We equip border and police patrols, who need to look over ground that they can't reach quickly.
We want a small electric fixed-wing surveillance UAV with a movable camera turret, 60 a year.

1. One person launches it by hand, without a catapult. Take-off mass is 3.5 kg.
2. It flies for 1.5 hours at about 15 m/s, on a mean draw of 100 W. Our field chargers serve 14.4 V packs.
3. It lands on short grass with no runway or recovery gear, sinking at up to 1.5 m/s. The cameras must survive this every time.
4. Span is at most 2.2 m. With the wings off, the rest fits a vehicle rack 1.6 m long, 0.6 m wide and 0.5 m high.
5. The wings go on and come off without tools. Changing the battery may take one hand tool.
6. It carries a day and a thermal camera. They look from 30° below the horizon ahead, through straight down, to 30° behind that, and out to the horizon on both sides.
7. Live pictures reach us from 10 km.
8. It withstands 3 g in gusts and turns.
9. It works outdoors in sun, dust and light rain, and shows red and green navigation lights.
10. One action by hand, from outside, makes everything dead. The propeller must not start while the crew checks the controls.
11. Our accessories fasten on top of the fuselage behind the wing, with two M3 screws 23 mm apart in line with it.
12. This is a premium tool. Reliability comes before price, but damaged pieces must be replaceable one by one.

The maker is a small-series prototype workshop. It can't laminate composites, and any composite stock must arrive cut and drilled.

## Design

**What the brief loads and limits**

The target mass is 3.5 kg. Without laminating, I expect about 4.1 kg, so I size the structure for that. In flight the case is 3 g. At touchdown a 10 mm belly pad that crushes by half stops 1.5 m/s at 1.5² / (2 × 0.005) = 225 m/s², or 23 g, on average. If its force rises evenly with the crush, the peak is twice that.

**Keeping camera and propeller off the grass**

A pan-tilt ball under the belly would be the first thing to touch. I put the turret in the nose of a pod instead. It rolls about the flight direction and tilts across it. The pad's underside lies 152 mm below the fuselage tube's axis and the turret's lowest ring 129 mm, which leaves 23 mm.

The propeller pulls from the nose and is 380 mm across. Fixed blades would reach 38 mm below the pad, so they fold back against the motor housing when the motor stops. Each 13 g blade pulls with about 0.8 kN at 8,000 rpm (0.013 × 838² × 0.09 m). That calls for a milled 7075 hub and 4 mm shoulder screws of class 12.9.

The price is that the turret looks out under the propeller. At 20° down the line of sight passes the blade tips by 4 mm, so the top of the picture still shows blades. At 30° down, 10° of picture above the line of sight is clear.

**Wing area for a throw**

The wing has 0.42 m² in a 2.0 m span. With a lift coefficient of 1.2 it stalls at √(2 × 40.2 / (1.225 × 0.418 × 1.2)) = 11.4 m/s. That is faster than most people throw, so the motor must help. At 0.74 N m and 7,000 rpm it gives 540 W, and at 60% efficiency about 30 N of static thrust against 40 N of weight.

A one-piece wing would be longer than the rack, so the wing parts at the body. A carbon tube, 16 by 14 mm and 500 long, joins the halves. Each g puts at most 20 N × 0.47 m = 9.4 N m on its middle, or 56 MPa, so 3 g gives 170 MPa. A 5 mm pin 100 mm behind it sets the incidence, a ten-pole plug mates as the wing slides on, and a thumb screw holds it.

**Skins without laminating**

Shells sintered with 0.8 mm walls would weigh 0.84 m² × 0.8 mm = 0.67 kg. Vacuum-formed ABS of 0.5 mm weighs 0.44 kg, so the wings get that. Such thin sheet buckles unless it is held, so laser-cut rigid foam webs stand 26 mm apart under it, halved into laser-cut ABS ribs. I estimate buckling there at about 4 g, still to be tested. Within 125 mm of the aircraft's middle three webs are left out for the leads, and the skin spans 104 mm.

ABS grows more than carbon: 905 mm × 80e-6 × 40 K is 2.9 mm. The ribs therefore slide on the spar, and only the root rib is bonded to its sleeve.

**One beam from motor to tail**

A 24 mm carbon tube runs from the motor to the wing, and a 20 mm one on to the tail. A bonded sleeve joins them over 125 mm. All carbon tubes are ordered cut to length, and these three also drilled. The nose tube's 22 mm bore holds the motor leads coiled, so the motor can be drawn out ahead.

Taking the tail as 0.35 kg, touchdown bends the boom with 0.35 × 225 × 0.59 m = 46 N m, or 170 MPa, and double at the peak. Two saddles under the centre body and the pylon below clamp the nose tube. A 3 mm pin in each stops it from twisting. A small mount bonded on the boom has the two M3 threads for accessories.

**Nylon for the odd shapes, metal where it must be true**

At 60 a year, moulds for the body, pod, pylon and tail wouldn't pay. These are sintered in PA12, mostly with 0.8 to 1.4 mm walls. Hollow tail pieces stay open at the tip until the powder is out, then get caps. The holes for the locking and incidence pins and the ball's bearing seats are machined afterwards. The motor housing and turret drive are turned from 6061, the fork arms milled, and the horns and the equipment deck laser-cut.

**Energy for ninety minutes**

At 100 W, 1.5 hours takes 150 Wh, but at 4.1 kg I expect 127 W, which takes about 190 Wh. Twelve 21700 cells of 5 Ah, four in series and three in parallel, hold 14.4 V × 15 Ah = 216 Wh. Cells of 4.5 Ah would hold 194 Wh and leave no reserve. Eight of 5 Ah would hold 144 Wh and fall short. The cells must give 20 A each, so the pack gives 60 A. Motor and turret together take 50 A at most, and the electronics and servos about 3 A more.

**Torque at the turret and the control surfaces**

Both turret axes have direct-drive motors, since gears would add play to the picture. Getting the 0.32 kg rolling mass, about 45 mm from its axis, to 120°/s in 0.05 s takes 6.5e-4 × 42 = 0.03 N m, against 0.1. The ball is balanced by two steel pins and is only part of that mass, so it needs less than this 0.03 of its motor's 0.04 N m.

At 23 g the turret hangs on the roll bearings with 72 N, 73 mm ahead of the front one. With 20 mm between bearings, that one carries about 340 N, or 680 N at the pad's peak, under its static rating of some 1.2 kN.

Four equal servos drive the surfaces through parallelograms with 22 mm arms. The elevator is the worst: at 25 m/s and a hinge-moment coefficient of 0.5 it needs 383 Pa × 0.026 m² × 0.049 m × 0.5 = 0.24 N m. The servo is rated at 0.3 and stalls at 0.7.

**Leads that part where the aircraft parts**

The turret's two leads run through the hollow roll and tilt shafts, and hard stops just beyond ±135° of roll limit their twist. The tail's leads run inside the boom, and their plugs draw out through a hatch in the keel. The compass sits 655 mm out on the right wing, away from the turret's magnets. The motor controller and radio lie on finned heat sinks in the pylon's sides.

A key on the pod's right side cuts the battery. A button on the lid gates only the throttle, so the servos can be checked with the motor locked out.

**Building and servicing it**

The saddles go on the centre body, the spliced tubes are laid in, and the pylon clamps them. Motor, tail and avionics follow. Pod and turret are built aside and hang on two pull-out pins. The wings are built aside too and slide on, and the propeller and the key go on last. The battery rides on the belly hatch, and its plug mates as the hatch closes. Foam tape round the tray and the plug seals the hatch against wet grass. It lies in the chamfer of the pod's opening, since the seat beside that is only 2 mm wide and has to carry the landing. The chamfer runs round both openings without a break and squeezes the 1.5 mm tape by up to 0.7 mm.

**Check against the brief**

The model below doesn't have the lighter structure and the lighter tail asked for here yet. These and the buyer's answers hold up its release.

1. Hand launch: to be tested, with motor power and into wind. Mass: missed. I estimate 3.98 kg plus 0.11 to 0.15 kg of leads. About 0.6 kg must come off, which is about half of what all the sintered pieces weigh, so thinner walls alone won't give it. Would the buyer accept 4.1 kg and the higher draw?
2. Endurance: to be tested at 15 m/s, which is 1.3 times the stall speed. If draw grows with mass to the power 1.5, it becomes 127 W, and 216 Wh lasts 1.7 hours, which leaves about 12 minutes in reserve. The 100 W draw is then missed. The 14.4 V pack: met.
3. Landing and the cameras' survival: to be tested. Before that, the pad's foam must be chosen and its peak compared with what cameras and boom can bear. The pad is thin, so the pilot must flare; it won't take a steep drop.
4. Size: met. Span is 2.0 m; the rest is 1.40 m long, 0.54 m wide and 0.44 m high.
5. Tools: met. The wings need none. A battery is changed together with its hatch, which carries its plug, with one hexagon key; each spare pack is supplied on its own hatch.
6. View: met for the line of sight, from 20° below the horizon ahead to about 35° behind straight down, and to the horizon on both sides. Further back the hood hides the cameras, which serves for stowing.
7. Picture range: to be tested.
8. 3 g: to be tested, because of the skins. Their buckling in the 104 mm gap at the root must be worked out first, and a web added there if it comes below 3 g.
9. Weather: to be tested. Lid, pod roof and battery hatch have gaskets, but the turret has only labyrinths. Lights: met.
10. Isolation: met by the key. Motor lock-out: met while the button is out. It latches, so I have the autopilot set to ignore a button left in at power-up until it is let out and pressed again; that is to be tested.
11. Accessory threads: met, 23 mm apart.
12. Price: not costed. Replacement: met for pod, turret, motor and blades; missed for bonded pieces such as the wing skins, which are replaced with the whole wing. May half a wing count as one piece for the buyer, and likewise the bonded tubes with their motor housing and tail socket? Skins that come off singly would add mass.

The sintered tail is heavy. I estimate the centre of mass at 576 mm from the nose, where I want 552 to 570. With 45% of the tailplane's 0.082 m² effective, the neutral point lies at 553 + 715 × 0.037 / (0.418 + 0.037) = 611 mm. Pod and propeller bring it forward, which is still to be worked out, and the aircraft must be weighed before the first flight. To bring it to 570 mm, the tail must lose 4.1 kg × 6 mm / 0.71 m = 35 g. Which of its pieces can give that is still to be worked out.

design.py (build123d, millimetres) builds the pieces and their assembly, and ends with product, the parts list, where each made piece names the folder of its shop programs. Its other words: bodies: what moves as one, the first standing still; joins: how the copies of a body hold; joints: a tree, each at 0 in the pose drawn; holds_by: the pair that keeps a setting, or hand, or load; stops: copies that meet at the end of a range; loops: pins that close a linkage; cables: drawn only; order: each copy with the way it comes from, and how far; show: about six seconds of the product at work; yearly: how many are made in a year; spec: the ratings, loads, sizes and flows of such a product; drives: what moves each axis; tools: tool points with their payload; balances: it walks, flies, swims or balances. Part 1 of 4:

FILE: design.py
"""Hand-launched fixed-wing surveillance UAV with a roll-tilt camera turret.

Airframe stations: x toward the left wing tip, y aft from the nose, z up from the fuselage tube's axis.
"""
import math
from functools import cache

from build123d import *


AXIS_HEIGHT = 152  # the tube's axis above the belly pad
GLUE = 0.1  # bond line
WALL = 1.2
THIN = 0.8  # walls of tail and control surfaces
SLIP = 0.3  # on the diameter of a sintered hole that takes a rod or tube
PLY, SHEET = 2, 1.5  # plywood, aluminium
LEAD_IN, GUIDE = 0.3, 2  # chamfers of machined seats, and of what the user plugs together by feel
FLOAT, FLOAT_FREE = 1, 1.5  # the foam round a socket that is mated blind
FAR = 200  # a cut that runs right through
CLEAR = {2: 2.4, 2.2: 2.5, 2.5: 2.9, 3: 3.4, 4: 4.5}  # clearance holes by screw size
PILOT = 1.7  # for 2.2 tapping screws
DRAIN_D = 3
INSERT_LENGTH = {2: 3, 3: 6, 4: 6}
SIDES = (1, -1)  # left, right

# Wing
ROOT_X, KINK_X, TIP_X = 60, 340, 965
WING_LE, TIP_LE, WING_TE, WING_Z = 481, 542, 713, 36
THICKNESS, CAMBER, EDGE = 0.12, 0.03, 0.6  # NACA 3412 and half its trailing edge
SKIN = 0.5
SKIN_INSIDE = SKIN + GLUE
TIP_ROWS = [(TIP_X, TIP_LE, WING_TE), (974, 548, 710), (984, 572, 704), (993, 618, 694), (1000, 668, 684)]  # x, leading, trailing edge
TIP_SPIGOT = 8
SPAR_Y, SPAR_Z = 575, 41
JOINER_D, JOINER_BORE, JOINER_LENGTH, SLEEVE_D, SLEEVE_LENGTH = 16, 14, 500, 18, 285
SPAR_X, SPAR_LENGTH = JOINER_LENGTH / 2 + 0.3, 635
PIN_Y, PIN_Z, PIN_D, PIN_HOLE, PIN_LENGTH = SPAR_Y + 100, 39.3, 5, 5.1, 24  # incidence pins
TONGUE_X, TONGUE_Y, TONGUE_Z, WING_SCREW_Z = 50, 535, (34, 42), 23
PLUG_Y, PLUG_Z, PLUG = 630, 41.5, (10, 20, 8)
RIB_T, WEB_T, WEB_LAP = 1.5, 2, 6
INNER_RIBS, OUTER_RIBS = (200, KINK_X - RIB_T), (476.5, 630.5, 760, 878)  # inboard faces
WEB_Y, WEB_PITCH, WEB_ROOT, WEB_LATE, WEB_TIP = 510, 26, ROOT_X + 2.5, 125, TIP_X - TIP_SPIGOT  # the leads cross inboard of the late ones
WEBS = {letter: (WEB_Y + k * WEB_PITCH, span) for k, (letter, span) in enumerate(zip("ABCDEFG", (
    (WEB_ROOT, OUTER_RIBS[0]), (WEB_ROOT, OUTER_RIBS[1]), *[(WEB_LATE, WEB_TIP)] * 3, (ROOT_X + 12, WEB_TIP), (WEB_ROOT, OUTER_RIBS[0]))))}
SENSOR_LANE, LIGHT_LANE, SERVO_LANE = WING_LANES = [WEB_Y + k * WEB_PITCH for k in (1.5, 3.5, 4.5)]
NOSE_STRIP_D, NOSE_STRIP_WALL, NOSE_STRIP_LENGTH, NOSE_STRIPS = 4, 0.5, 274, (63, 345, 660)
AILERON_BAY = (OUTER_RIBS[0] + RIB_T, OUTER_RIBS[-1])
AILERON_Y, AILERON_Z, AILERON_R = 668, 39.6, 6  # hinge line and nose radius
AILERON_HINGES, AILERON_HORN = (515, 690, 850), 536
REAR_SPAR_Y = (AILERON_Y - 8, AILERON_Y - 3)
ROUTER_R = 3.5  # corners of the cut-outs in the skins
AILERON_RELIEF = 1.5  # beside those corners the aileron's nose is cut back to this far behind its hinge
PATCH_X, PATCH_Y, PATCH_Z, PATCH, PATCH_HOLE = 91, 602, 52, 29, 24  # satellite receiver's cover
PROBE_X, PROBE_Y, PROBE_D, PROBE_LENGTH = -640, 463, 4, 63
PROBE_BLOCK, NIPPLE_D, NIPPLE_X, NIPPLE = 4, 2.5, 3, 5  # pitot and static
SENSOR_Y = PROBE_Y + PROBE_LENGTH + PROBE_BLOCK + 2 * NIPPLE + 8
SENSOR_COVER_X, SENSOR_COVER_Z = PROBE_X - 10, 30.5  # under the right wing
COMPASS_X, COMPASS = SENSOR_COVER_X - 5, (10, 10, 3)  # on that cover, far from the turret's magnets
LIGHT_AT = (TIP_X + 16, 590, 37.5)

# Servo bays: X along the hinge from the horn, Y aft from the hinge, Z toward the horn's tip
HORN_R, HORN_T, LINK, LINK_PIN = 22, 1.5, 45, 1.5
HORN_FOOT, CLEVIS, PUSHROD, LINK_HOLE = (5, 15), 16, 25, 1.55
HINGE_PIN_D, HINGE_PIN, BUSH_D, BUSH_BORE, KNUCKLE = 2, (-10.9, 5.1), 3, 2.04, 5  # the pin's ends from its knuckle
HINGE_PIN_LENGTH = HINGE_PIN[1] - HINGE_PIN[0]
HINGE_TROUGHS = [(HINGE_PIN[0] - HINGE_PIN_LENGTH - 0.5, HINGE_PIN[0]), (HINGE_PIN[1], 15)]  # the pin is laid in one, and driven out from the other
SERVO_X, SERVO_Y, SERVO_T, EAR_T = (-33, -3), (-69, -39), 10, 1.6
SERVO_SCREWS = [(-10, -72.5), (-26, -35.5)]
SERVO_LEAD, LEAD_D = (SERVO_X[0], -62, 0), 2.4
INLINE_D, INLINE_LENGTH = 5.5, 12  # a servo's plug, which draws out with its lead
WING_INLINE_X, TAIL_INLINE = 575, (4, 1212, -19)
BAY_X, BAY_Y = (-36, 15), (-79, -29)
TAIL_SEAT, WING_SEAT = 7.2, 10  # the covers' seats

# Tail
HINGE_Y, TAIL_Z, TAIL_R = 1335, 4, 4.4
TAIL_HALF, ELEVATOR_CHORD, RUDDER_CHORD = 270, 49, 60
FIN_FOOT, FIN_TOP = 14, 283
TAIL_FOIL = (0.085, 0, 0.4)  # thickness, camber, half the trailing edge
CAP_T, CAP_SPIGOT = 1, 1.5  # the tips are left open, emptied of powder and then capped
TAILPLANE_ROWS = [(-TAIL_HALF, -63), (0, -142), (TAIL_HALF, -63)]  # place along the hinge, leading edge
FIN_ROWS = [(-FIN_TOP, -54), (-FIN_FOOT, -138)]
ELEVATOR_HINGES, ELEVATOR_HORN = (-235, -36, 36, 235), 56
ELEVATOR_NOTCH = [(7, 7), (30, ELEVATOR_CHORD + 1)]  # passes the swung rudder
RUDDER_HINGES, RUDDER_HORN = (-250, -150, -35), -56
RUDDER_HEEL = [(-17, -10), (-17, 25), (-41, 61)]
FIN_SPAR_D, FIN_SPAR_LENGTH, FIN_SPAR_Y, FIN_SPAR_Z = 6, 110, -15, -14
TAIL_SCREW_Y, TAIL_SCREW_Z, TAIL_SLOT, FIN_LEAD_Y = -84, -21, 8.5, -104
TAIL_FLATS = [(TAIL_SCREW_Y, 16, 16), (FIN_SPAR_Y, 7, 5)]  # the tailplane's seats in the slot: y, half width, half length
TAIL_PIN_Y, TAIL_PIN_Z, TAIL_PIN_LENGTH, SOCKET_BORE, SOCKET_WALL = 1170, -17, 30, 20.1, 1
KEEL_HATCH_Y, KEEL_HATCH_Z, KEEL_HATCH_D = 1218, -27.5, 20  # the tail's plugs are drawn out here
# Lofted bodies: y, half width, bottom, top, fullness above and below (2 is an ellipse)
SOCKET_ROWS = [(1152, 12.5, -12.5, 12.5, 2, 2), (1166, 15, -17, 17, 2, 2.4), (1185, 17, -24, 22, 2.3, 3), (1208, 18, -29, 24, 2.6, 4),
               (1240, 18, -30, 23, 2.8, 4), (1275, 18, -30, 22, 2.8, 4), (1305, 17, -29, 20, 2.8, 4), (1327, 12, -22, 18, 2.8, 3.5)]

# Centre body
HUMP = (443, 734, 0.14, CAMBER, 3.5)  # leading and trailing edge, thickness, camber, half the trailing edge
BLEND = [(42, 1), (46, 0.5), (52, 0.14), (ROOT_X, 0)]  # x, share of the hump's section in the wing's
LID_HALF, LID_Y = 39.5, (474, 724)
LID_SCREWS = [(s * 32, y, z) for y, z in ((480, 56), (718, 42.5)) for s in SIDES]
LID_BOSS, GASKET, GASKET_FREE, LEDGE = 2, 1.3, 2, 3  # the foam is squeezed by 35%
LID_HOOKS, HOOK_WIDTH, HOOK_T, HOOK_BITE = [(556, 52), (646, 43.5)], 14, 1.6, 0.6  # y and height of the catches
ANTENNA_Y, ANTENNA_Z, ANTENNA_HEIGHT = 568, 66, 105
BUTTON_Y, BUTTON_Z, BUTTON_D, PANEL = 613, 64, 24, 4.5
TRAY_Y, TRAY_Z, TRAY, DAMPER_H = 520, 27, (62, 48), 5
DAMPERS = [(s * 24, TRAY_Y + t * 17) for s in SIDES for t in SIDES]
BOARD_T = 1.6
JUNCTION_Y, JUNCTION_Z, JUNCTION, JUNCTION_CORNER = 613, 32, (66, 50), 3
JUNCTION_HOLES = [(s * 29, t * 21) for s in SIDES for t in SIDES]
JUNCTION_PLUGS = {"power": (-14.8, 20), "elevator": (10.5, 20), "rudder": (1, 20), "throttle": (19.5, 20), "left wing": (27, 2), "right wing": (-27, 2),
                  "autopilot": (-10, -20), "serial": (13, -20), "button": (0, 0), "radio": (-12, 10)}

# Fuselage tubes and pylon
NOSE_TUBE_D, NOSE_TUBE_Y = 24, (72, 700)
BOOM_D, BOOM_Y, TUBE_WALL = 20, (575, 1186), 1
NOSE_TUBE, BOOM = (NOSE_TUBE_D, NOSE_TUBE_D - 2 * TUBE_WALL, NOSE_TUBE_Y), (BOOM_D, BOOM_D - 2 * TUBE_WALL, BOOM_Y)
SPLICE = (NOSE_TUBE[1] - GLUE, BOOM_D + GLUE, (BOOM_Y[0], NOSE_TUBE_Y[1]))  # bonds both tubes into one beam
BOOM_SCREWS, BOOM_SCREW_Z = (817, 840), 14.5
MOTOR_PORT_Y, TAIL_PORT_Y, PORT_D = 587, 652, 10  # the leads leave through the splice
SADDLES = [(560, 21), (680, 26)]  # y, top
SADDLE_HALF, SADDLE_LENGTH, SADDLE_BOSS, BODY_SCREW_X = 25, 22, 6.5, 20
CLAMP_SCREWS, CLAMP_GAP, CLAMP_EAR = [(s * 17.5, t * 7) for s in SIDES for t in SIDES], 0.4, 6
TUBE_PIN_D, TUBE_PIN_LENGTH = 3, 8  # a pin in each saddle keeps the tubes from twisting
PYLON_HALF, PYLON_Y, PYLON_WALL = 27, (543, 697), 1.4
SKIRT_HALF, SKIRT_Y, SKIRT_GAP, POD_GASKET = 45, (528, 700), 1.3, (3, 2)
COLLAR_X, COLLAR_Y, COLLAR, COLLAR_Z, LEAD_SEAL_T, SEAL_HOLES, POWER_LEAD_D = 18, 630, (10, 22), -15, 5, (-5, 5), 3.6  # the leads' ways through the pylon's floor
SINK_Y, SINK, SINK_BASE, SINK_FINS, SINK_FIN = 620, (120, 40, 6), 1.2, 20, 1  # the pylon's ribbed sides
SINK_PITCH = SINK[0] / SINK_FINS
SINK_SCREWS = [(s * 7 * SINK_PITCH, t * 15) for s in SIDES for t in SIDES]
MODULE_Y, MODULE_Z, MODULE_WINDOW = 629, 3, (56, 28)  # motor controller on the left, radio on the right
POD_PINS, POD_PIN_Z, POD_PIN_D, POD_PIN_HOLE = (552, 688), -18.5, 4, 4.2
PIN_BOSS_X, LUG_X, LUG_TOP = PYLON_HALF + 1, (21.3, PYLON_HALF - PYLON_WALL - SLIP), -10

# Pod
POD_SECTION = (58, -144, -22, 2.2, 4.5)
POD_FRONT = [(430, 53, -128, -22, 2, 2), (436, 54, -136, -22, 2, 2.6), (445, 55.5, -142, -22, 2, 3.6), (458, 57, -144, -22, 2.1, 4.3), (478, *POD_SECTION), (485, *POD_SECTION)]
POD_REAR = [(654, *POD_SECTION), (660, *POD_SECTION), (688, 56, -143, -24, 2.2, 4.2), (711, 48, -137, -29, 2.2, 3.5), (728, 35, -125, -40, 2.1, 2.8),
            (739, 18, -106, -58, 2, 2.2), (743, 5, -90, -74, 2, 2)]
BULKHEAD_Y, FRAME_Y = 441, POD_PINS[0]
BELLY_Z, HATCH_T, PAD_T, PAD_HALF, PAD_Y, PAD_R = -140, 2, 10, 46, (440, 597), 9
HATCH_SCREWS = (462, 560)
HATCH_GASKET = (1.5, 1.5)  # width and free height
BATTERY, BATTERY_Y, BATTERY_Z, STRAP = (74, 66, 88), 508, -137, 20
BAY_CENTRE, DECK_Z, POWER_BOARD, STANDOFF = 620, -124, (60, 84), 20
DECK_HOLES = [(s * 25.5, t * 37.5) for s in SIDES for t in SIDES]
POWER_PLUGS = {"battery": (-23, -24), "motor": (23, -24), "avionics": (0, 37.5), "video": (-15.5, 37.5), "radio": (15.5, 37.5), "turret": (24, -8)}
POWER_CORNER, POWER_HOLE_D, XT60_PITCH = 4, 3.2, 7.2
XT60, XT60_NOSE = (16, 8.2, 16), (13.4, 5.8, 7.5)  # body and nose of the XT60 standard
CONTACT = (-20, 553, -96)  # the battery's plug meets its socket here as the hatch closes
KEY_AT, KEY_PANEL, KEY_SCREWS = (-56, 572, -83), 2.5, (-12.5, 12.5)  # the isolator key's socket, inside the right wall
BUTTRESS_X, BUTTRESS_T = 34, 1.6
VIDEO_Y, ROLL_DRIVER_Y = BAY_CENTRE - 16, BAY_CENTRE + 23
LANE_X, LANE_Z, LANE_CLIPS = 46.5, -100, (535, 490)  # the turret's leads pass the battery here
LANE_PLUG_Y, LANE_PLUG_D, LANE_PLUG_LENGTH, RADIO_PLUG = 502, 8, 22, (-8, 612, -60)

# Propeller drive; turned outlines are (radius, distance from the front face)
PROP_Y, PROP_ANGLE, PROP_PITCH, PIVOT_R, BLADE_ROOT, HEEL, FOLD = 17, 44, 203, 26, 8, 5.7, 88.5
BLADE_ROWS = [(30, 7.6, 0.75), (38, 10, 0.42), (54, 19, 0.2), (75, 28, 0.13), (100, 31, 0.1), (140, 26, 0.09), (172, 17, 0.09), (190, 7, 0.12)]  # radius, chord, thickness
HUB, HUB_CORNER, SHAFT_D, SHAFT_FLAT, SHAFT_END_Y = (2 * PIVOT_R + 10, 14, 8), 1.6, 5, 2, 9
PIVOT_D, PIVOT_NECK = 4, 1.5
SPINNER_BASE = 21.5  # the motor draws its air through the gap behind the spinner
HOUSING_Y, MOTOR_LENGTH, PLATE_T = 25, 30, 4
PLATE_Y = HOUSING_Y + MOTOR_LENGTH  # the motor stands on the plate, its bell ahead
PLATE_SEAT_R = 21.5  # the housing is thicker here for countersunk screws, which the folded blades sweep over
PLATE_OUT = [(PLATE_SEAT_R - 0.02, 0), (PLATE_SEAT_R - 0.02, 3.6), (PLATE_SEAT_R - 0.42, PLATE_T)]
PLATE_BORE, PLATE_SCREW_Y, VENT_D, VENT_R = 10, PLATE_Y + PLATE_T / 2, 12, 14.5
HOUSING_R, HOUSING_EDGE = 23, 0.3  # the rim is broken for the hand that folds the blades
HOUSING_OUT = [(HOUSING_R - HOUSING_EDGE, 0), (HOUSING_R, HOUSING_EDGE), (HOUSING_R, 34.5), (12.5, 45), (12.5, 47), (10.9, 47), (10.9, 86.5), (10.4, 87)]
HOUSING_IN = [(22.3, 0), (22, LEAD_IN), (22, MOTOR_LENGTH - 2), (PLATE_SEAT_R, MOTOR_LENGTH - 1), (PLATE_SEAT_R, MOTOR_LENGTH + PLATE_T),
              (20.5, MOTOR_LENGTH + PLATE_T), (9.5, 45.5), (9.5, 87)]
PHASE_VENT, PHASES = 45, (45, 165, 285)  # the motor's leads share one vent, and lie at these angles in the tube
BULLET_Y, BULLET_R, BULLET_D, BULLET_LENGTH = 78, 4, 5, 22
HOUSING_VENT, OUTLET_D, OUTLETS = (17.75, 39.75), 7.5, 8  # on the cone
MOTOR_CIRCLE = 25  # four M3, the usual face of this motor class
QUARTERS, DIAGONALS = (0, 90, 180, 270), (45, 135, 225, 315)

# Turret
TURRET_Z, BALL_Y, HOOD_R, HOOD_WALL = -75, 343, 52, 1.4
SLOT_HALF, SLOT_TOP, SLOT_END = 21, 0, 49  # the hood's opening
RIVET_D, RIVET_GRIP = 2, 2.2
ROLL_RANGE, TILT_RANGE, TILT = 135, (20, 155), 70  # tilt below the horizon
BALL_R, BALL_HALF, WINDOW_PANEL, WINDOW_D, CAMERA_X = 48.5, 34, 43.5, 16, 11.5
CRADLE, CRADLE_Y, CAMERA_SCREW = (62, 26, SHEET), -17.5, 8
BALL_SCREWS = [(41 * math.cos(a), 41 * math.sin(a)) for a in map(math.radians, (0, 115, 245))]
RING_Y, RING_FLAT, RING_WEB, RING_SPIGOT = 406, 49.5, 2, 10
RING_OUT = [(49.9, 0), (50.4, 0.5), (50.4, RING_SPIGOT), (53.5, RING_SPIGOT), (54, 10.5), (54, 22.5)]
RING_IN = [(7, 0), (7, RING_WEB), (46.5, RING_WEB), (46.5, 11.5), (52.5, 11.5), (52.5, 22.5)]
RING_SCREW_Y, RING_HOLE_D, HOOD_SCREWS = RING_Y + 5, 22, (65, 115, 245, 295)
ARM_WIDTH, ARM_SCREW_Z, ARM_PAD, ARM_PAD_Y, TAB_Y, TAB_X = 20, 5, 49, 33, 43, 52.5
EYE_X, EYE_R, EYE_BORE, ARM_END = 37.5, 10, 10, RING_Y + RING_SPIGOT - 0.4 - BALL_Y
ARM_OUTLINE = [(35, -EYE_R), (40, -EYE_R), (40, 12), (ARM_PAD, 27), (ARM_PAD, TAB_Y), (TAB_X, TAB_Y), (TAB_X, ARM_END), (RING_FLAT, ARM_END),
               (RING_FLAT, 59), (45, 45), (45, 28), (35, 12.5)]  # x, y from the ball's centre
ARM_CORNER = 3.2
ROLL_SHAFT_OUT = [(6.68, 0), (6.98, 0.3), (6.98, RING_WEB), (15.5, RING_WEB), (15.5, 6), (8.75, 6), (8.75, 8), (7.49, 8), (7.49, 58), (7, 58.5)]
ROLL_BORE, FLANGE_SCREW_R, CLIP_Y, CLIP_GROOVE = 10, 12, 455, (14.3, 1.1)  # DIN 471 groove
BASE_Y, BASE_FLANGE, BASE_CIRCLE, GROMMET_HOLE = 413, (23, 26), 70, 6.5
BASE_OUT = [(13.5, 0), (14, 0.5), (14, BASE_FLANGE[0]), (39.8, BASE_FLANGE[0]), (39.8, BASE_FLANGE[1]), (21.5, BASE_FLANGE[1]), (21.5, 39.5)]
BASE_IN = [(11, 0), (11, 1), (12.01, 1), (12.01, 26), (12.5, 26.5), (19.2, 26.5), (19.2, 31.5), (20.03, 31.5), (20.03, 39.1), (20.4, 39.5)]
ROLL_BEARINGS, ROLL_STATOR_Y = (414, 434), 444.5
SPACER_OUT, SPACER_IN = [(11.65, 0), (11.95, 0.3), (11.95, 15)], [(10.75, 0), (10.75, 15)]
SLEEVE_OUT, SLEEVE_IN = [(9, 0), (9, 3.5), (8.48, 3.5), (8.48, 15.7), (8.2, 16)], [(7.52, 0), (7.52, 16)]
STOP_R, STOP_ANGLE, STOP_LEAD = 43.2, 35, 47
ENCODER, ENCODER_CORNER, ENCODER_HOLE, ENCODER_SCREW, ENCODER_PLUG, ENCODER_CHIP = (57, 30), 13, 16, 25, 18, 13
MAGNET_D, ROLL_MAGNET_T, TILT_MAGNET_T = 21, 5, 4
ENCODER_HOLES = [(s * ENCODER_SCREW, 0) for s in SIDES]
TILT_SHAFT_OUT = [(4.6, -40), (4.99, -39.6), (4.99, -27), (5.98, -27), (5.98, 27), (4.99, 27), (4.99, 39.6), (4.6, 40)]
TILT_BORE, TILT_PORT_X, TILT_PORT_D = 6.5, -6, 6
TILT_BEARING, TILT_SEAT_D = (15, 4), 15.04  # 6700, bonded in
TILT_BEARING_X, TILT_STATOR_X, TILT_ENCODER_X, TILT_DRIVER_Y = 27, 17, -22, 26
STATOR_SEAT_D, STATOR_SEAT_X = 30.1, TILT_STATOR_X + 6
SHELF_Y, SERIALISER = (TILT_DRIVER_Y + 6, TILT_DRIVER_Y + 7.5), (20, 20, 3.5)
WEIGHT_D, WEIGHT_LENGTH, WEIGHT_R, WEIGHT_ANGLES = 8, 28, 40, (25, -25)  # two steel pins balance the cameras


# ---------------------------------------------------------------- Features

def both(half, middle=0):
    return middle - half, middle + half


def grown(span, by):
    return span[0] - by, span[1] + by


def polar(radius, angle):
    return radius * math.cos(math.radians(angle)), radius * math.sin(math.radians(angle))


def slab(xs=both(5 * FAR), ys=both(10 * FAR), zs=both(FAR), r=0):
    """A block between limits, its upright corners rounded by r."""
    low, high = zip(*map(sorted, (xs, ys, zs)))
    block = Solid.make_box(*(b - a for a, b in zip(low, high)), Plane(low))
    return block.fillet(r, block.edges().filter_by(Axis.Z)) if r else block


def rod(d, x, y, z):
    """A cylinder along the one coordinate that is given as (from, to)."""
    a, b = (Vector(*(v[k] if isinstance(v, tuple) else v for v in (x, y, z))) for k in (0, 1))
    return Solid.make_cylinder(d / 2, (b - a).length, Plane(a, z_dir=b - a))


def cut(*solids):
    for solid in solids:
        add(solid, mode=Mode.SUBTRACT)


def turned(outside, inside=0):
    """A piece revolved about Z; inside is its outline, or the diameter of a plain bore."""
    if not isinstance(inside, list):
        inside = [(inside / 2, outside[0][1]), (inside / 2, outside[-1][1])]
    with BuildPart() as piece:
        with BuildSketch(Plane.XZ):
            Polygon(*outside, *inside[::-1], align=None)
        revolve(axis=Axis.Z)
    return piece.part


def make_tube(d, bore, length):
    return turned([(d / 2, 0), (d / 2, length)], bore)


def prism(plane, points, half):
    """A polygon in a plane, drawn out to both sides."""
    face = Face(Wire.make_polygon([plane.offset(-half).from_local_coords(p) for p in points]))
    return Solid.extrude(face, plane.z_dir * 2 * half)


def funnel(d, depth, lead_in):
    """A hole down from z = 0 with a chamfered mouth."""
    return turned([(d / 2, -depth), (d / 2, -lead_in), (d / 2 + lead_in, 0)])


def outboard(side, x, y, z):
    """A place whose Z points to that side's wing tip."""
    return Pos(side * x, y, z) * Rot(0, side * 90, 0)


ALONG_X, ALONG_Y, OVER = Rot(0, 90, 0), Rot(-90, 0, 0), Rot(180, 0, 0)  # turn a piece's Z to +x, +y and -z


def foil_side(foil, side, inset=0, front=0, back=1):
    """Points (y, height over the chord) on one side of a NACA four-digit section, between two shares of its chord."""
    lead, trail, thickness, camber, edge = foil
    chord = trail - lead

    def point(u):
        f = u * u
        half = 5 * thickness * chord * (0.2969 * abs(u) - 0.126 * f - 0.3516 * f**2 + 0.2843 * f**3 - 0.1036 * f**4) + edge * f
        mean = camber * chord * (1 - ((f - 0.4) / (0.4 if f < 0.4 else 0.6)) ** 2)
        return Vector(lead + f * chord, mean + math.copysign(half, u))

    points = []
    for k in range(17):
        u = side * (front**0.5 + (back**0.5 - front**0.5) * k / 16)
        along = (point(u + 1e-4) - point(u - 1e-4)).normalized()
        points.append((point(u).X + along.Y * inset, point(u).Y - along.X * inset))
    return points


def outline(plane, first, second):
    """A closed wire of two splines, with straight ends where they don't meet."""
    a, b = ([plane.from_local_coords(p) for p in side] for side in (first, second))
    steps = list(range(len(a)))
    edges = [Edge.make_spline(a, parameters=steps), Edge.make_line(a[-1], b[-1]), Edge.make_spline(b[::-1], parameters=steps)]
    return Wire(edges + ([Edge.make_line(b[0], a[0])] if (a[0] - b[0]).length > 1e-4 else []))


def section(plane, foil, inset=0, front=0, back=1):
    return outline(plane, *(foil_side(foil, side, inset, front, back) for side in SIDES))


def station(x, z=WING_Z):
    return Plane((x, 0, z), x_dir=(0, 1, 0), z_dir=(1, 0, 0))


def hoops(rows, inset=0):
    """The rounded sections of a body along Y, or of the room that lies inset under its skin."""
    wires = []
    for k, (y, half, bottom, top, above, below) in enumerate(rows):
        a, b = rows[max(k - 1, 0)], rows[min(k + 1, len(rows) - 1)]
        wide, low, high = (inset * math.hypot(1, (b[i] - a[i]) / (b[0] - a[0])) for i in (1, 2, 3))
        points = []
        for angle in range(0, 361, 10):
            c, s = polar(1, angle)
            n, deep = (above, high) if s > 0 else (below, low)
            reach = (abs(c) ** n + abs(s) ** n) ** (-1 / n)
            points.append(Vector((half - wide) * c * reach, y, (bottom + top) / 2 + ((top - bottom) / 2 - deep) * s * reach))
        heads = [Vector(0, 0, 1).rotate(Axis.Y, -angle) for angle in range(0, 361, 90)]
        wires.append(Wire([Edge.make_spline(points[9 * q:9 * q + 10], heads[q:q + 2], parameters=list(range(10))) for q in range(4)]))
    return wires


def lofted(rows, inset=0):
    return Solid.make_loft(hoops(rows, inset))


# ---------------------------------------------------------------- Control surfaces and their drives

def flap_section(x, radius, chord, droop=0, inset=0):
    """The round-nosed section of a flap, or of the room that lies inset under its skin."""
    r, end = radius - inset, 1 - inset / (radius - 0.5)
    top, nose, bottom, *edge = ((x, y, z) for y, z in ((0, r), (-r, 0), (0, -r), (chord * end, droop * end - 0.5), (chord * end, droop * end + 0.5)))
    return Face(Wire([Edge.make_three_point_arc(top, nose, bottom), *Wire.make_polygon([bottom, *edge, top], close=False).edges()]))


def control_surface(span, hollow, radius, chord, droop, hinges, horn, horn_side, solid=()):
    """A hollow flap about its hinge line X, with knuckle gaps, ears and troughs for the hinge pins, and a slot for the horn."""
    with BuildPart() as room:
        extrude(flap_section(hollow[0], radius, chord, droop, THIN), hollow[1] - hollow[0], dir=(1, 0, 0))
        for x in hinges:
            with Locations((x, 0, 0)):
                cut(slab(both(4), (-FAR, 4.6)), slab(grown((HINGE_TROUGHS[0][0], HINGE_TROUGHS[1][1]), THIN), (-FAR, 2), (-FAR, 2)))
        cut(slab(both(2.5, horn), (-FAR, HORN_FOOT[1] + 2)), *solid)
    with BuildPart() as flap:
        extrude(flap_section(span[0], radius, chord, droop), span[1] - span[0], dir=(1, 0, 0))
        cut(room.part, slab(both(HORN_T / 2 + GLUE, horn), grown(HORN_FOOT, GLUE), (-horn_side * 1.5, horn_side * FAR)))
        with Locations(*((x, 0, 0) for x in hinges)):
            cut(slab(both(KNUCKLE / 2 + 0.4), (-FAR, 3.6)), rod(HINGE_PIN_D, HINGE_PIN, 0, 0), *(slab(xs, both(1.2), (-FAR, 1.2)) for xs in HINGE_TROUGHS))
    return flap.part


def end_cap(outside, inside):
    """Closes a tip that faces -X: a plate, and a spigot that is bonded into the hollow."""
    with BuildPart() as cap:
        extrude(outside, CAP_T - GLUE, dir=(1, 0, 0))
        add(inside)
    return cap.part


def flap_cap(x, chord):
    return end_cap(flap_section(x, TAIL_R, chord), Solid.extrude(flap_section(x, TAIL_R, chord, 0, THIN + SLIP / 2), (CAP_T + CAP_SPIGOT, 0, 0)))


def knuckles(hinges, radius):
    """The fixed lugs of a hinge along X; their bushes are bonded in on one straight wire, before the flap is hung."""
    return [slab(both(KNUCKLE / 2, x), (-radius - 1.2, 0), both(2.6)) + rod(5.2, both(KNUCKLE / 2, x), 0, 0) - rod(BUSH_D + SLIP, both(KNUCKLE, x), 0, 0) for x in hinges]


@cache
def servo_well(seat):
    """The room for a servo and its arm, between two posts for its ears."""
    with BuildPart() as well:
        add(slab(grown(BAY_X, -1.5), grown(BAY_Y, -1.5), (-SERVO_T / 2, seat + 2), r=2))
        for x, y in SERVO_SCREWS:
            cut(rod(6, x, y, (-SERVO_T, -EAR_T / 2)))
            add(rod(PILOT, x, y, (-SERVO_T / 2 - WALL, 0)))
        add(rod(7, both(4, BAY_X[0]), *SERVO_LEAD[1:]))  # the lead's way out
    return well.part


@cache
def make_servo_cover():
    arches = [(-77, 4, 2.5), (-72, 6, 9), (-65, 7.2, 15), (-56, 7.5, 19.5), (-45, 7.5, 21.5), (BAY_Y[1], 7.5, 22)]  # y, half width, height

    def blister(rows, inset):
        return Solid.make_loft([Wire([Edge.make_spline([(-w + inset, y, -1), (-0.8 * (w - inset), y, 0.6 * (h - inset)), (0, y, h - inset), (0.8 * (w - inset), y, 0.6 * (h - inset)), (w - inset, y, -1)], parameters=[0, 1, 2, 3, 4]),
                                      Edge.make_line((w - inset, y, -1), (-w + inset, y, -1))]) for y, w, h in rows])

    with BuildPart() as cover:
        add(blister(arches, 0) & slab(zs=(0.4, FAR)))
        add(slab(BAY_X, BAY_Y, (0, 0.9), r=ROUTER_R))
        cut(blister([*arches[1:-1], (BAY_Y[1] + 1, *arches[-1][1:])], 1.1))
    return cover.part


def make_mirrored_servo_cover():
    return mirror(make_servo_cover(), Plane.YZ)


def make_horn():
    front, back = HORN_FOOT
    with BuildPart() as horn:
        with BuildSketch():
            with BuildLine():
                Polyline((-3, HORN_R), (front - 3, 8), (front, 7), (front, -1.5), (back, -1.5), (back, 6), (2.4, HORN_R + 1.8))
                ThreePointArc((2.4, HORN_R + 1.8), (0, HORN_R + 3), (-3, HORN_R))
            make_face()
            with Locations((0, HORN_R)):
                Circle(LINK_HOLE / 2, mode=Mode.SUBTRACT)
            with Locations((front + 2.8, 1.2), (back - 2.8, 1.2)):
                Circle(1.1, mode=Mode.SUBTRACT)  # the glue keys through these
        extrude(amount=HORN_T)
    return horn.part


def make_servo_case():
    with BuildPart() as case:
        add(slab(SERVO_X, SERVO_Y, both(SERVO_T / 2), r=1.5))
        with BuildSketch():
            with Locations(*SERVO_SCREWS):
                RectangleRounded(7, 7.6, 1)
                Circle(CLEAR[2.2] / 2, mode=Mode.SUBTRACT)
        extrude(amount=EAR_T / 2, both=True)
        cut(rod(5.1, (-10, 0), -LINK, 0))
    return case.part


def make_servo_arm():
    with BuildPart() as arm:
        with BuildSketch(Plane.YZ):
            Circle(4)
            Polygon((3.5, 0), (2.5, HORN_R), (-2.5, HORN_R), (-3.5, 0), align=None)
            with Locations((0, HORN_R)):
                Circle(2.5)
                Circle(LINK_HOLE / 2, mode=Mode.SUBTRACT)
        extrude(amount=HORN_T / 2, both=True)
        add(rod(5, (-9.9, 0), 0, 0))  # splined output
    return arm.part


def make_clevis():
    with BuildPart() as clevis:
        add([slab(both(2.5), (0, 10), both(2)), rod(4, both(2.5), 0, 0), rod(3.8, 0, (10, CLEVIS), 0)])
        cut(slab(both(HORN_T / 2 + 0.15), (-3, 7.5)), rod(LINK_PIN, both(3), 0, 0), rod(2, 0, (8.5, CLEVIS), 0))
    return clevis.part


# ---------------------------------------------------------------- Wing

def wing_foil(x):
    return WING_LE + (TIP_LE - WING_LE) * max(abs(x) - KINK_X, 0) / (TIP_X - KINK_X), WING_TE, THICKNESS, CAMBER, EDGE


def wing_body(xs, inset=0, front=0, back=1):
    return Solid.make_loft([section(station(x), wing_foil(x), inset, front, back) for x in xs], True)


def wing_room(xs):
    return wing_body(xs, SKIN_INSIDE, 0.004, 0.93)


AILERON_LINE = Pos(0, AILERON_Y, AILERON_Z)
WING_BAY = AILERON_LINE * Pos(AILERON_HORN, 0, 0) * Rot(0, 180, 0)
AILERON_CUT = (AILERON_BAY, (REAR_SPAR_Y[1], WING_TE + 12))
SERVO_CUT = (grown((AILERON_HORN - BAY_X[1], AILERON_HORN - BAY_X[0]), 0.2), grown((AILERON_Y + BAY_Y[0], AILERON_Y + BAY_Y[1]), 0.2))
PATCH_CUT = (both(PATCH_HOLE / 2, PATCH_X), both(PATCH_HOLE / 2, PATCH_Y))
SENSOR_CUT = (both(PATCH_HOLE / 2, -SENSOR_COVER_X), both(PATCH_HOLE / 2, SENSOR_Y))
PROBE_CUT = (both(3.6, -PROBE_X), (PROBE_Y + 35, wing_foil(PROBE_X)[0] + 2.5))
SKIN_CUTS = {(1, 1): [AILERON_CUT, PATCH_CUT], (1, -1): [AILERON_CUT, SERVO_CUT],  # by wing (left 1) and face (upper 1)
             (-1, 1): [AILERON_CUT, PROBE_CUT], (-1, -1): [AILERON_CUT, SERVO_CUT, SENSOR_CUT, PROBE_CUT]}


def wing_skin(wing, face):
    with BuildPart() as skin:
        loft([Face(outline(station(x), foil_side(wing_foil(x), face), foil_side(wing_foil(x), face, SKIN))) for x in (ROOT_X + GLUE, KINK_X, TIP_X - GLUE)], ruled=True)
        cut(slab(zs=(WING_Z - face * 5, WING_Z + face * 0.09)))  # bond line between the skins
        cut(*(slab(xs, ys, r=ROUTER_R) for xs, ys in SKIN_CUTS[wing, face]))
    return skin.part if wing > 0 else mirror(skin.part, Plane.YZ)


def make_left_upper_skin():
    return wing_skin(1, 1)


def make_left_lower_skin():
    return wing_skin(1, -1)


def make_right_upper_skin():
    return wing_skin(-1, 1)


def make_right_lower_skin():
    return wing_skin(-1, -1)


def under_skin(x, y, face):
    """The height of the bond line on the upper (1) or lower skin."""
    foil = wing_foil(x)
    share = (y - foil[0]) / (foil[1] - foil[0])
    return WING_Z + min(foil_side(foil, face, SKIN_INSIDE, *both(0.002, share)), key=lambda p: abs(p[0] - y))[1]


def crossings():
    """Where ribs and webs are halved into each other: the rib's x, the web's y, and the height at which they meet."""
    return [(x, y, under_skin(x, y, 1) - WEB_LAP) for x in (*INNER_RIBS, *OUTER_RIBS) for y, (root, tip) in WEBS.values() if root < x < tip]


def rib(x, spar_d, short=False):
    """A rib in the flat, about the spar. It is of the skins' plastic and slides on the spar, so the wing can grow with heat."""
    foil = lead, trail, *_ = wing_foil(x + RIB_T)
    back = (REAR_SPAR_Y[0] - GLUE - lead) / (trail - lead) if short else 0.93
    with BuildPart() as plate:
        with BuildSketch():
            add(Face(section(Plane((-SPAR_Y, WING_Z - SPAR_Z, 0)), foil, SKIN_INSIDE, (NOSE_STRIP_D + 1.2) / (trail - lead), back)))
            Circle((spar_d + SLIP) / 2, mode=Mode.SUBTRACT)
            with Locations(*((y - SPAR_Y, 0.5) for y in WING_LANES)):
                Circle(5.5, mode=Mode.SUBTRACT)
            with Locations(*((y - SPAR_Y, z - SPAR_Z) for at, y, z in crossings() if at == x)):
                Rectangle(WEB_T + 2 * GLUE, 2 * WEB_LAP, align=(Align.CENTER, Align.MIN), mode=Mode.SUBTRACT)
        extrude(amount=RIB_T, dir=(0, 0, 1))
    return plate.part


def make_inner_rib():
    return rib(INNER_RIBS[0], SLEEVE_D)


def make_outer_rib_a():
    return rib(OUTER_RIBS[0], JOINER_D)


def make_outer_rib_b():
    return rib(OUTER_RIBS[1], JOINER_D, short=True)


def make_outer_rib_c():
    return rib(OUTER_RIBS[2], JOINER_D, short=True)


def make_outer_rib_d():
    return rib(OUTER_RIBS[3], JOINER_D)


def web(letter):
    """A strip of rigid foam on edge between the skins, in the flat: X along the span, Y up. Its slots set the ribs' stations and twist."""
    y, span = WEBS[letter]
    root, tip = grown(span, -GLUE)
    stations = [KINK_X + (tip - KINK_X) * k / 6 for k in range(7)]
    top, bottom = ([(x, face * min(face * under_skin(x, at, face) for at in both(WEB_T / 2, y))) for x in stations] for face in SIDES)
    with BuildPart() as strip:
        with BuildSketch():
            with BuildLine():
                Spline(*top)
                Spline(*bottom)
                Line(top[-1], bottom[-1])
                Polyline(top[0], (root, top[0][1]), (root, bottom[0][1]), bottom[0])
            make_face()
            with Locations(*((x + RIB_T / 2, z + GLUE) for x, at, z in crossings() if at == y)):
                Rectangle(RIB_T + 2 * GLUE, FAR, align=(Align.CENTER, Align.MAX), mode=Mode.SUBTRACT)
            if BAY_Y[0] - WEB_T < y - AILERON_Y < BAY_Y[1] + WEB_T:  # bridges the servo's frame, and in the middle its lead's loop
                loop = 32 * (BAY_Y[0] < y - AILERON_Y < BAY_Y[1])
                with Locations((AILERON_HORN - BAY_X[1] - 4, AILERON_Z + SERVO_T / 2 + WALL + GLUE)):
                    Rectangle(BAY_X[1] - BAY_X[0] + 8 + loop, FAR, align=(Align.MIN, Align.MAX), mode=Mode.SUBTRACT)
        extrude(amount=WEB_T, dir=(0, 0, 1))
    return strip.part


def make_wing_web_a():
    return web("A")


def make_wing_web_b():
    return web("B")


def make_wing_web_c():
    return web("C")


def make_wing_web_d():
    return web("D")


def make_wing_web_e():
    return web("E")


def make_wing_web_f():
    return web("F")


def make_wing_web_g():
    return web("G")


def make_nose_strip():  # both skins are bonded to it, behind their seam
    return make_tube(NOSE_STRIP_D, NOSE_STRIP_D - 2 * NOSE_STRIP_WALL, NOSE_STRIP_LENGTH)


@cache
def make_left_root_rib():
    deep = (ROOT_X, ROOT_X + 14)
    with BuildPart() as root:
        add([slab((ROOT_X, ROOT_X + 2.5)), rod(SLEEVE_D + 3, deep, SPAR_Y, SPAR_Z), slab(deep, both(5, PIN_Y))])
        add(slab((ROOT_X, ROOT_X + 8), both(PLUG[1] / 2 + 1.5, PLUG_Y), both(PLUG[2] / 2 + 1.5, PLUG_Z)))
        add(wing_room(grown(deep, 1)), mode=Mode.INTERSECT)
        tongue = slab((TONGUE_X - 6, ROOT_X + 2), both(7, TONGUE_Y), TONGUE_Z)  # takes the wing screw
        add(tongue.chamfer(GUIDE, None, tongue.faces().sort_by(Axis.X)[0].edges()))
        cut(rod(5, TONGUE_X, TONGUE_Y, TONGUE_Z), rod(SLEEVE_D + SLIP, deep, SPAR_Y, SPAR_Z))
        cut(rod(PIN_D + SLIP, both(PIN_LENGTH / 2, ROOT_X), PIN_Y, PIN_Z), slab(deep, both((PLUG[1] + SLIP) / 2, PLUG_Y), both((PLUG[2] + SLIP) / 2, PLUG_Z)))
    return root.part


@cache
def make_left_wing_tip():
    x, y, z = LIGHT_AT
    foils = [(at, (lead, trail, THICKNESS, CAMBER, EDGE)) for at, lead, trail in TIP_ROWS]
    with BuildPart() as room:  # open to the wing
        loft([Face(section(station(at), foil, 1.6, 0.04, 0.8)) for at, foil in [(WEB_TIP, foils[0][1]), *foils[:-1]]], ruled=True)
        cut(rod(8.6, (x - 1.5, x + 20), y, z))
    with BuildPart() as tip:
        loft([Face(section(station(at), foil)) for at, foil in foils])
        extrude(Face(section(station(TIP_X), wing_foil(TIP_X), SKIN_INSIDE + 0.05, 0.01, 0.88)), TIP_SPIGOT, dir=(-1, 0, 0))
        cut(room.part, rod(6.2, (x, x + 20), y, z), rod(4, (TIP_X, x), y, z))  # navigation light
    return tip.part


@cache
def make_left_rear_spar():
    with BuildPart() as spar:
        add(wing_room(grown(AILERON_BAY, -GLUE)) & slab(ys=REAR_SPAR_Y))
        cut(rod(2 * AILERON_R + 1.2, AILERON_BAY, AILERON_Y, AILERON_Z), slab(ys=(AILERON_Y - 4.2, WING_TE)))  # cove
        with Locations(AILERON_LINE):
            add(knuckles(AILERON_HINGES, AILERON_R))
    return spar.part


def nose_reliefs(wall=0):
    return [slab(both(ROUTER_R + wall, x), (-FAR, AILERON_RELIEF + wall)) for x in AILERON_BAY]


@cache
def make_left_aileron():
    span = grown(AILERON_BAY, -1)
    with BuildPart() as aileron:
        add(control_surface(span, grown(span, -WALL), AILERON_R, WING_TE - AILERON_Y, WING_Z - AILERON_Z, AILERON_HINGES, AILERON_HORN, -1, nose_reliefs(WALL)))
        cut(*nose_reliefs())
        cut(*(rod(5, both(2, x), 9, -0.7) for x in span))  # powder outlets
    return aileron.part


@cache
def make_left_servo_frame():
    with BuildPart() as frame:
        add(slab(grown(BAY_X, 3), grown(BAY_Y, 3), (5.8, WING_SEAT), r=4))
        add(WING_BAY.inverse() * wing_room(AILERON_BAY), mode=Mode.INTERSECT)  # flange on the skin
        add(slab(BAY_X, BAY_Y, (-SERVO_T / 2 - WALL, WING_SEAT), r=ROUTER_R))
        cut(servo_well(WING_SEAT))
    return frame.part


def make_right_root_rib():
    return mirror(make_left_root_rib(), Plane.YZ)


def make_right_wing_tip():
    return mirror(make_left_wing_tip(), Plane.YZ)


def make_right_rear_spar():
    return mirror(make_left_rear_spar(), Plane.YZ)


def make_right_aileron():
    return mirror(make_left_aileron(), Plane.YZ)


def make_right_servo_frame():
    return mirror(make_left_servo_frame(), Plane.YZ)


def wing_cover(x, y, zs):
    """Taped on the skin, with a spigot in its window."""
    near, tape = both(PATCH, x), 0.15
    with BuildPart() as cover:
        add(slab(both(PATCH / 2, x), both(PATCH / 2, y), zs, r=2))
        cut(wing_body(near, -tape))
        add(slab(both(PATCH_HOLE / 2 - SLIP, x), both(PATCH_HOLE / 2 - SLIP, y), zs, r=ROUTER_R))
        add(wing_body(near, -tape - 1), mode=Mode.INTERSECT)
    return cover.part


def make_receiver_cover():
    return wing_cover(PATCH_X, PATCH_Y, (PATCH_Z, FAR))


def make_sensor_cover():
    return wing_cover(SENSOR_COVER_X, SENSOR_Y, (0, SENSOR_COVER_Z))


def make_airspeed_probe():
    """A pitot-static tube from its tip: the bore leads to one nipple, and four side holes through the jacket round it to the other."""
    block, static_at = (PROBE_LENGTH, PROBE_LENGTH + PROBE_BLOCK), 5 * PROBE_D
    with BuildPart() as probe:
        add([turned([(1.2, 0), (PROBE_D / 2, 2), (PROBE_D / 2, PROBE_LENGTH)]), slab(both(NIPPLE_X + 2.5), both(2.5), block, r=2)])
        for s, along in ((1, block[1] - 1.2), (-1, block[0] + 0.8)):
            add(rod(NIPPLE_D, s * NIPPLE_X, 0, (block[1], block[1] + NIPPLE - 0.2)))
            cut(rod(1.2, s * NIPPLE_X, 0, (along - 0.5, FAR)), rod(0.8, (0 if s > 0 else -1.2, s * NIPPLE_X), 0, along))
        cut(rod(1.2, 0, 0, (0, block[1] - 0.7)), Pos(0, 0, static_at - 2) * make_tube(3, 1.8, PROBE_LENGTH - static_at + 3.4))
        with PolarLocations(0, 4):
            cut(rod(0.6, (1.2, PROBE_D), 0, static_at))
    return probe.part


def make_probe_socket():
    with BuildPart() as socket:
        add(wing_room(both(-PROBE_X - OUTER_RIBS[1] - RIB_T, PROBE_X)) & slab(ys=(PROBE_Y, PROBE_Y + PROBE_LENGTH)))
        cut(rod(PROBE_D + SLIP, PROBE_X, (PROBE_Y, SPAR_Y), WING_Z))
    return socket.part


# ---------------------------------------------------------------- Tail

def tail_body(rows, chord, inset=0, front=0, back=1):
    return Solid.make_loft([section(station(x, 0), (lead, chord, *TAIL_FOIL), inset, front, back) for x, lead in rows], True)


def tail_room(rows, chord, inset=0):
    """Three straight channels between two webs that run along the span."""
    with BuildPart() as room:
        add(tail_body(rows, chord, THIN + inset, 0.01 + inset / 50, 0.8) & slab(ys=(-FAR, -TAIL_R - 1.5 - inset)))
        for share in (1 / 3, 2 / 3):
            cut(prism(Plane.XY, [(x, lead * share + s * (THIN / 2 + inset)) for s in SIDES for x, lead in rows[::s]], FAR))
    return room.part


def tail_surface(rows, span, chord, hinges, horn, solid):
    """A fixed tail surface about its hinge line X: hollow, with a servo bay, a cove and knuckles."""
    with BuildPart() as room:
        add(tail_room(rows, chord))
        cut(*solid, Pos(horn, 0, 0) * slab(grown(BAY_X, 0.5), grown(BAY_Y, 0.5)))
    with BuildPart() as surface:
        add(tail_body(rows, chord) & slab(span, (-FAR, -3.2)))
        cut(room.part, rod(2 * TAIL_R + 1.2, grown(span, 1), 0, 0))
        add(knuckles(hinges, TAIL_R))
        with Locations((horn, 0, 0)):
            add(slab(BAY_X, BAY_Y, (0, TAIL_SEAT), r=ROUTER_R))
            cut(slab(grown(BAY_X, 0.2), grown(BAY_Y, 0.2), (TAIL_SEAT, FAR), r=ROUTER_R), servo_well(TAIL_SEAT))
            cut(rod(7, both(4, BAY_X[1]), *SERVO_LEAD[1:]))  # the middle channel is blown through the bay
    return surface.part


def tail_cap(rows, chord):
    x, lead = rows[0]
    with BuildPart() as cap:
        add(end_cap(Face(section(station(x, 0), (lead, chord, *TAIL_FOIL))), tail_room(rows, chord, SLIP) & slab((x, x + CAP_T + CAP_SPIGOT))))
        cut(slab(ys=(-3.2, FAR)), rod(2 * TAIL_R + 1.2, both(FAR, x), 0, 0))
    return cap.part


def make_tailplane():
    _, wide, long = TAIL_FLATS[0]
    posts = [rod(9, 0, y, both(FAR)) for y, *_ in TAIL_FLATS] + [slab(both(THIN / 2, s * (wide - 1)), both(long - 1, TAIL_SCREW_Y)) for s in SIDES]
    core = tail_body(TAILPLANE_ROWS, ELEVATOR_CHORD, THIN / 2, 0.025, 0.8)
    with BuildPart() as plane:
        add(tail_surface(TAILPLANE_ROWS, both(TAIL_HALF - CAP_T), ELEVATOR_CHORD, ELEVATOR_HINGES, ELEVATOR_HORN, posts))
        add([slab(both(u), both(v, y), both(TAIL_SLOT - GLUE), r=2) - core for y, u, v in TAIL_FLATS])
        cut(rod(CLEAR[4], 0, TAIL_SCREW_Y, both(FAR)), rod(FIN_SPAR_D + SLIP, 0, FIN_SPAR_Y, both(FAR)))
        cut(slab(both(8), both(12, FIN_LEAD_Y), r=3))  # both servos' leads drop through here into the socket's keel
        cut(*(rod(4, s * TAIL_HALF / 2, (-2 * TAIL_R, 0), 0) for s in SIDES))  # drain the rear channel into the cove
    return plane.part


def make_tailplane_cap():
    return tail_cap(TAILPLANE_ROWS, ELEVATOR_CHORD)


def make_fin_cap():
    return tail_cap(FIN_ROWS, RUDDER_CHORD)


def make_elevator_cap():
    return flap_cap(-TAIL_HALF, ELEVATOR_CHORD)


def make_rudder_cap():
    return flap_cap(-FIN_TOP, RUDDER_CHORD)


def make_elevator():
    with BuildSketch() as notch:
        Polygon(*ELEVATOR_NOTCH, *((-x, y) for x, y in ELEVATOR_NOTCH[::-1]), align=None)
    bridge = [slab(both(8)), extrude(offset(notch.sketch, WALL), 2 * TAIL_R, both=True)]
    with BuildPart() as elevator:
        add(control_surface(both(TAIL_HALF - CAP_T), both(TAIL_HALF), TAIL_R, ELEVATOR_CHORD, 0, ELEVATOR_HINGES, ELEVATOR_HORN, 1, bridge))
        extrude(notch.sketch, 2 * TAIL_R, both=True, mode=Mode.SUBTRACT)
        cut(rod(4, both(14), 12, 0))  # each half is blown through from here to its open tip
    return elevator.part

def make_fin():
    foot, spar = (-FIN_FOOT, -FIN_FOOT - 10), (0, -FIN_SPAR_Z - FIN_SPAR_LENGTH)
    blocks = [slab(foot, both(6, y)) for y in (TAIL_SCREW_Y, FIN_SPAR_Y)] + [slab((spar[1], spar[1] + 6), (BAY_Y[1] - 12, 0))]
    with BuildPart() as fin:
        add(tail_surface(FIN_ROWS, (CAP_T - FIN_TOP, 0), RUDDER_CHORD, RUDDER_HINGES, RUDDER_HORN, blocks))
        cut(rod(5, foot, TAIL_SCREW_Y, 0), rod(FIN_SPAR_D + SLIP, spar, FIN_SPAR_Y, 0))
        cut(slab(both(10, RUDDER_HORN + BAY_X[0] - 13), (BAY_Y[0] - 3, SERVO_LEAD[1] + 3), both(3)))  # the servo's lead crosses the front web here
    return fin.part


def make_rudder():
    heel = Solid.extrude(Face(Wire.make_polygon([(x, y, -10) for x, y in [*RUDDER_HEEL, (0, RUDDER_HEEL[-1][1]), (0, RUDDER_HEEL[0][1])]])), (0, 0, 20))
    with BuildPart() as rudder:
        add(control_surface((CAP_T - FIN_TOP, -FIN_FOOT), (-FIN_TOP, -FIN_FOOT), TAIL_R, RUDDER_CHORD, 0, RUDDER_HINGES, RUDDER_HORN, 1, [Pos(-WALL, 0, 0) * heel]))
        cut(heel, rod(4.5, (0, -22), 9, 0))  # room for the elevator; the hole drains it and lets the powder be blown out
    return rudder.part


TAILPLANE_LINE = Pos(0, HINGE_Y, TAIL_Z)
FIN_LINE = Pos(0, HINGE_Y, 0) * Rot(0, 90, 0)


def make_tail_socket():
    screw_y, spar_y, lead_y, front, back = HINGE_Y + TAIL_SCREW_Y, HINGE_Y + FIN_SPAR_Y, HINGE_Y + FIN_LEAD_Y, SOCKET_ROWS[0][0], SOCKET_ROWS[-1][0]
    nose = [(x, TAILPLANE_ROWS[1][1]) for x in both(30)]
    with BuildPart() as room:
        add(lofted(SOCKET_ROWS, SOCKET_WALL) & slab(ys=(front + 10, back - 2)))
        cut(slab(ys=(BOOM_Y[1] + 5, HINGE_Y), zs=(TAIL_Z - TAIL_SLOT - WALL, FAR)), rod(BOOM_D + 3, 0, (front, BOOM_Y[1] + 6), 0), rod(11, 0, screw_y, both(FAR)))
        cut(rod(FIN_SPAR_D + 3, 0, spar_y, both(FAR)), rod(TUBE_PIN_D + 3, 0, TAIL_PIN_Y, both(FAR)), rod(KEEL_HATCH_D + 7, 0, KEEL_HATCH_Y, (-FAR, KEEL_HATCH_Z + SHEET)))
    with BuildPart() as socket:
        add(lofted(SOCKET_ROWS))
        cut(room.part, Pos(0, front, 0) * Rot(90, 0, 0) * funnel(SOCKET_BORE, BOOM_Y[1] - front, 0.8), rod(16, 0, (front, lead_y), 0))
        cut(rod(TUBE_PIN_D + 0.1, 0, TAIL_PIN_Y, (-FAR, TAIL_PIN_Z + TAIL_PIN_LENGTH + 1)))  # the pin sets the tail level with the wing
        cut(TAILPLANE_LINE * tail_body(nose, ELEVATOR_CHORD, -0.2, 0, 0.22))
        cut(slab(ys=(screw_y - 17, HINGE_Y), zs=both(TAIL_SLOT, TAIL_Z)))  # the tailplane slides in from behind
        cut(prism(Plane.YZ, [(back + dy, TAIL_Z + s * (TAIL_SLOT + dz)) for s in SIDES for dy, dz in ((-2.5, -1), (1, 2.5))[::s]], FAR))
        cut(FIN_LINE * tail_body([(x, FIN_ROWS[1][1]) for x in (-40, -FIN_FOOT)], RUDDER_CHORD, -0.3))  # the fin's pocket
        cut(lofted(SOCKET_ROWS, SOCKET_WALL) & slab(ys=(SOCKET_ROWS[3][0], spar_y), zs=(FIN_FOOT, FAR)))  # hollow cheeks
        cut(rod(CLEAR[4], 0, screw_y, both(FAR)), rod(8.5, 0, screw_y, (-FAR, TAIL_SCREW_Z)), rod(FIN_SPAR_D + SLIP, 0, spar_y, (FIN_SPAR_Z - 1, FAR)))
        cut(slab(both(8), (KEEL_HATCH_Y - 8, lead_y + 8), (KEEL_HATCH_Z + 5, TAIL_Z), r=3), rod(10, 0, lead_y, (TAIL_Z, FAR)))  # the leads' well
        cut(rod(KEEL_HATCH_D, 0, KEEL_HATCH_Y, (-FAR, KEEL_HATCH_Z + 5)), rod(KEEL_HATCH_D + 4.5, 0, KEEL_HATCH_Y, (-FAR, KEEL_HATCH_Z)), rod(DRAIN_D, 0, screw_y + 14, (-FAR, KEEL_HATCH_Z)))
    return socket.part


def make_boom_mount():
    """Two threaded posts on the boom, for an accessory."""
    with BuildPart() as mount:
        add(rod(BOOM_D + 2 * WALL, 0, grown(BOOM_SCREWS, 7), 0) & slab(both(5), zs=(0, FAR)))
        add([rod(7, 0, y, (0, BOOM_SCREW_Z)) for y in BOOM_SCREWS])
        cut(rod(BOOM_D + 2 * GLUE, 0, BOOM_Y, 0), *(rod(4, 0, y, (0, FAR)) for y in BOOM_SCREWS))
    return mount.part


# ---------------------------------------------------------------- Centre body and pylon

def blend_foil(share):
    return tuple(w + (h - w) * share for w, h in zip(wing_foil(0), HUMP))


@cache
def hump(inset=0):
    ends = (0.01, 0.99) if inset > 0 else (0, 1)
    return Solid.extrude(Face(section(station(-BLEND[0][0]), HUMP, inset, *ends)), (2 * BLEND[0][0], 0, 0))


def round_plug(xs, room):
    return slab(xs, both(PLUG[1] / 2 + room, PLUG_Y), both(PLUG[2] / 2 + room, PLUG_Z))


def at_hooks(points, wide):
    """A shape at each catch of the lid; points are outboard of the ledge's edge and above the catch."""
    return [prism(Plane.XZ.offset(-y), [(s * (LID_HALF - LEDGE + u), z + v) for u, v in points], wide / 2) for s in SIDES for y, z in LID_HOOKS]
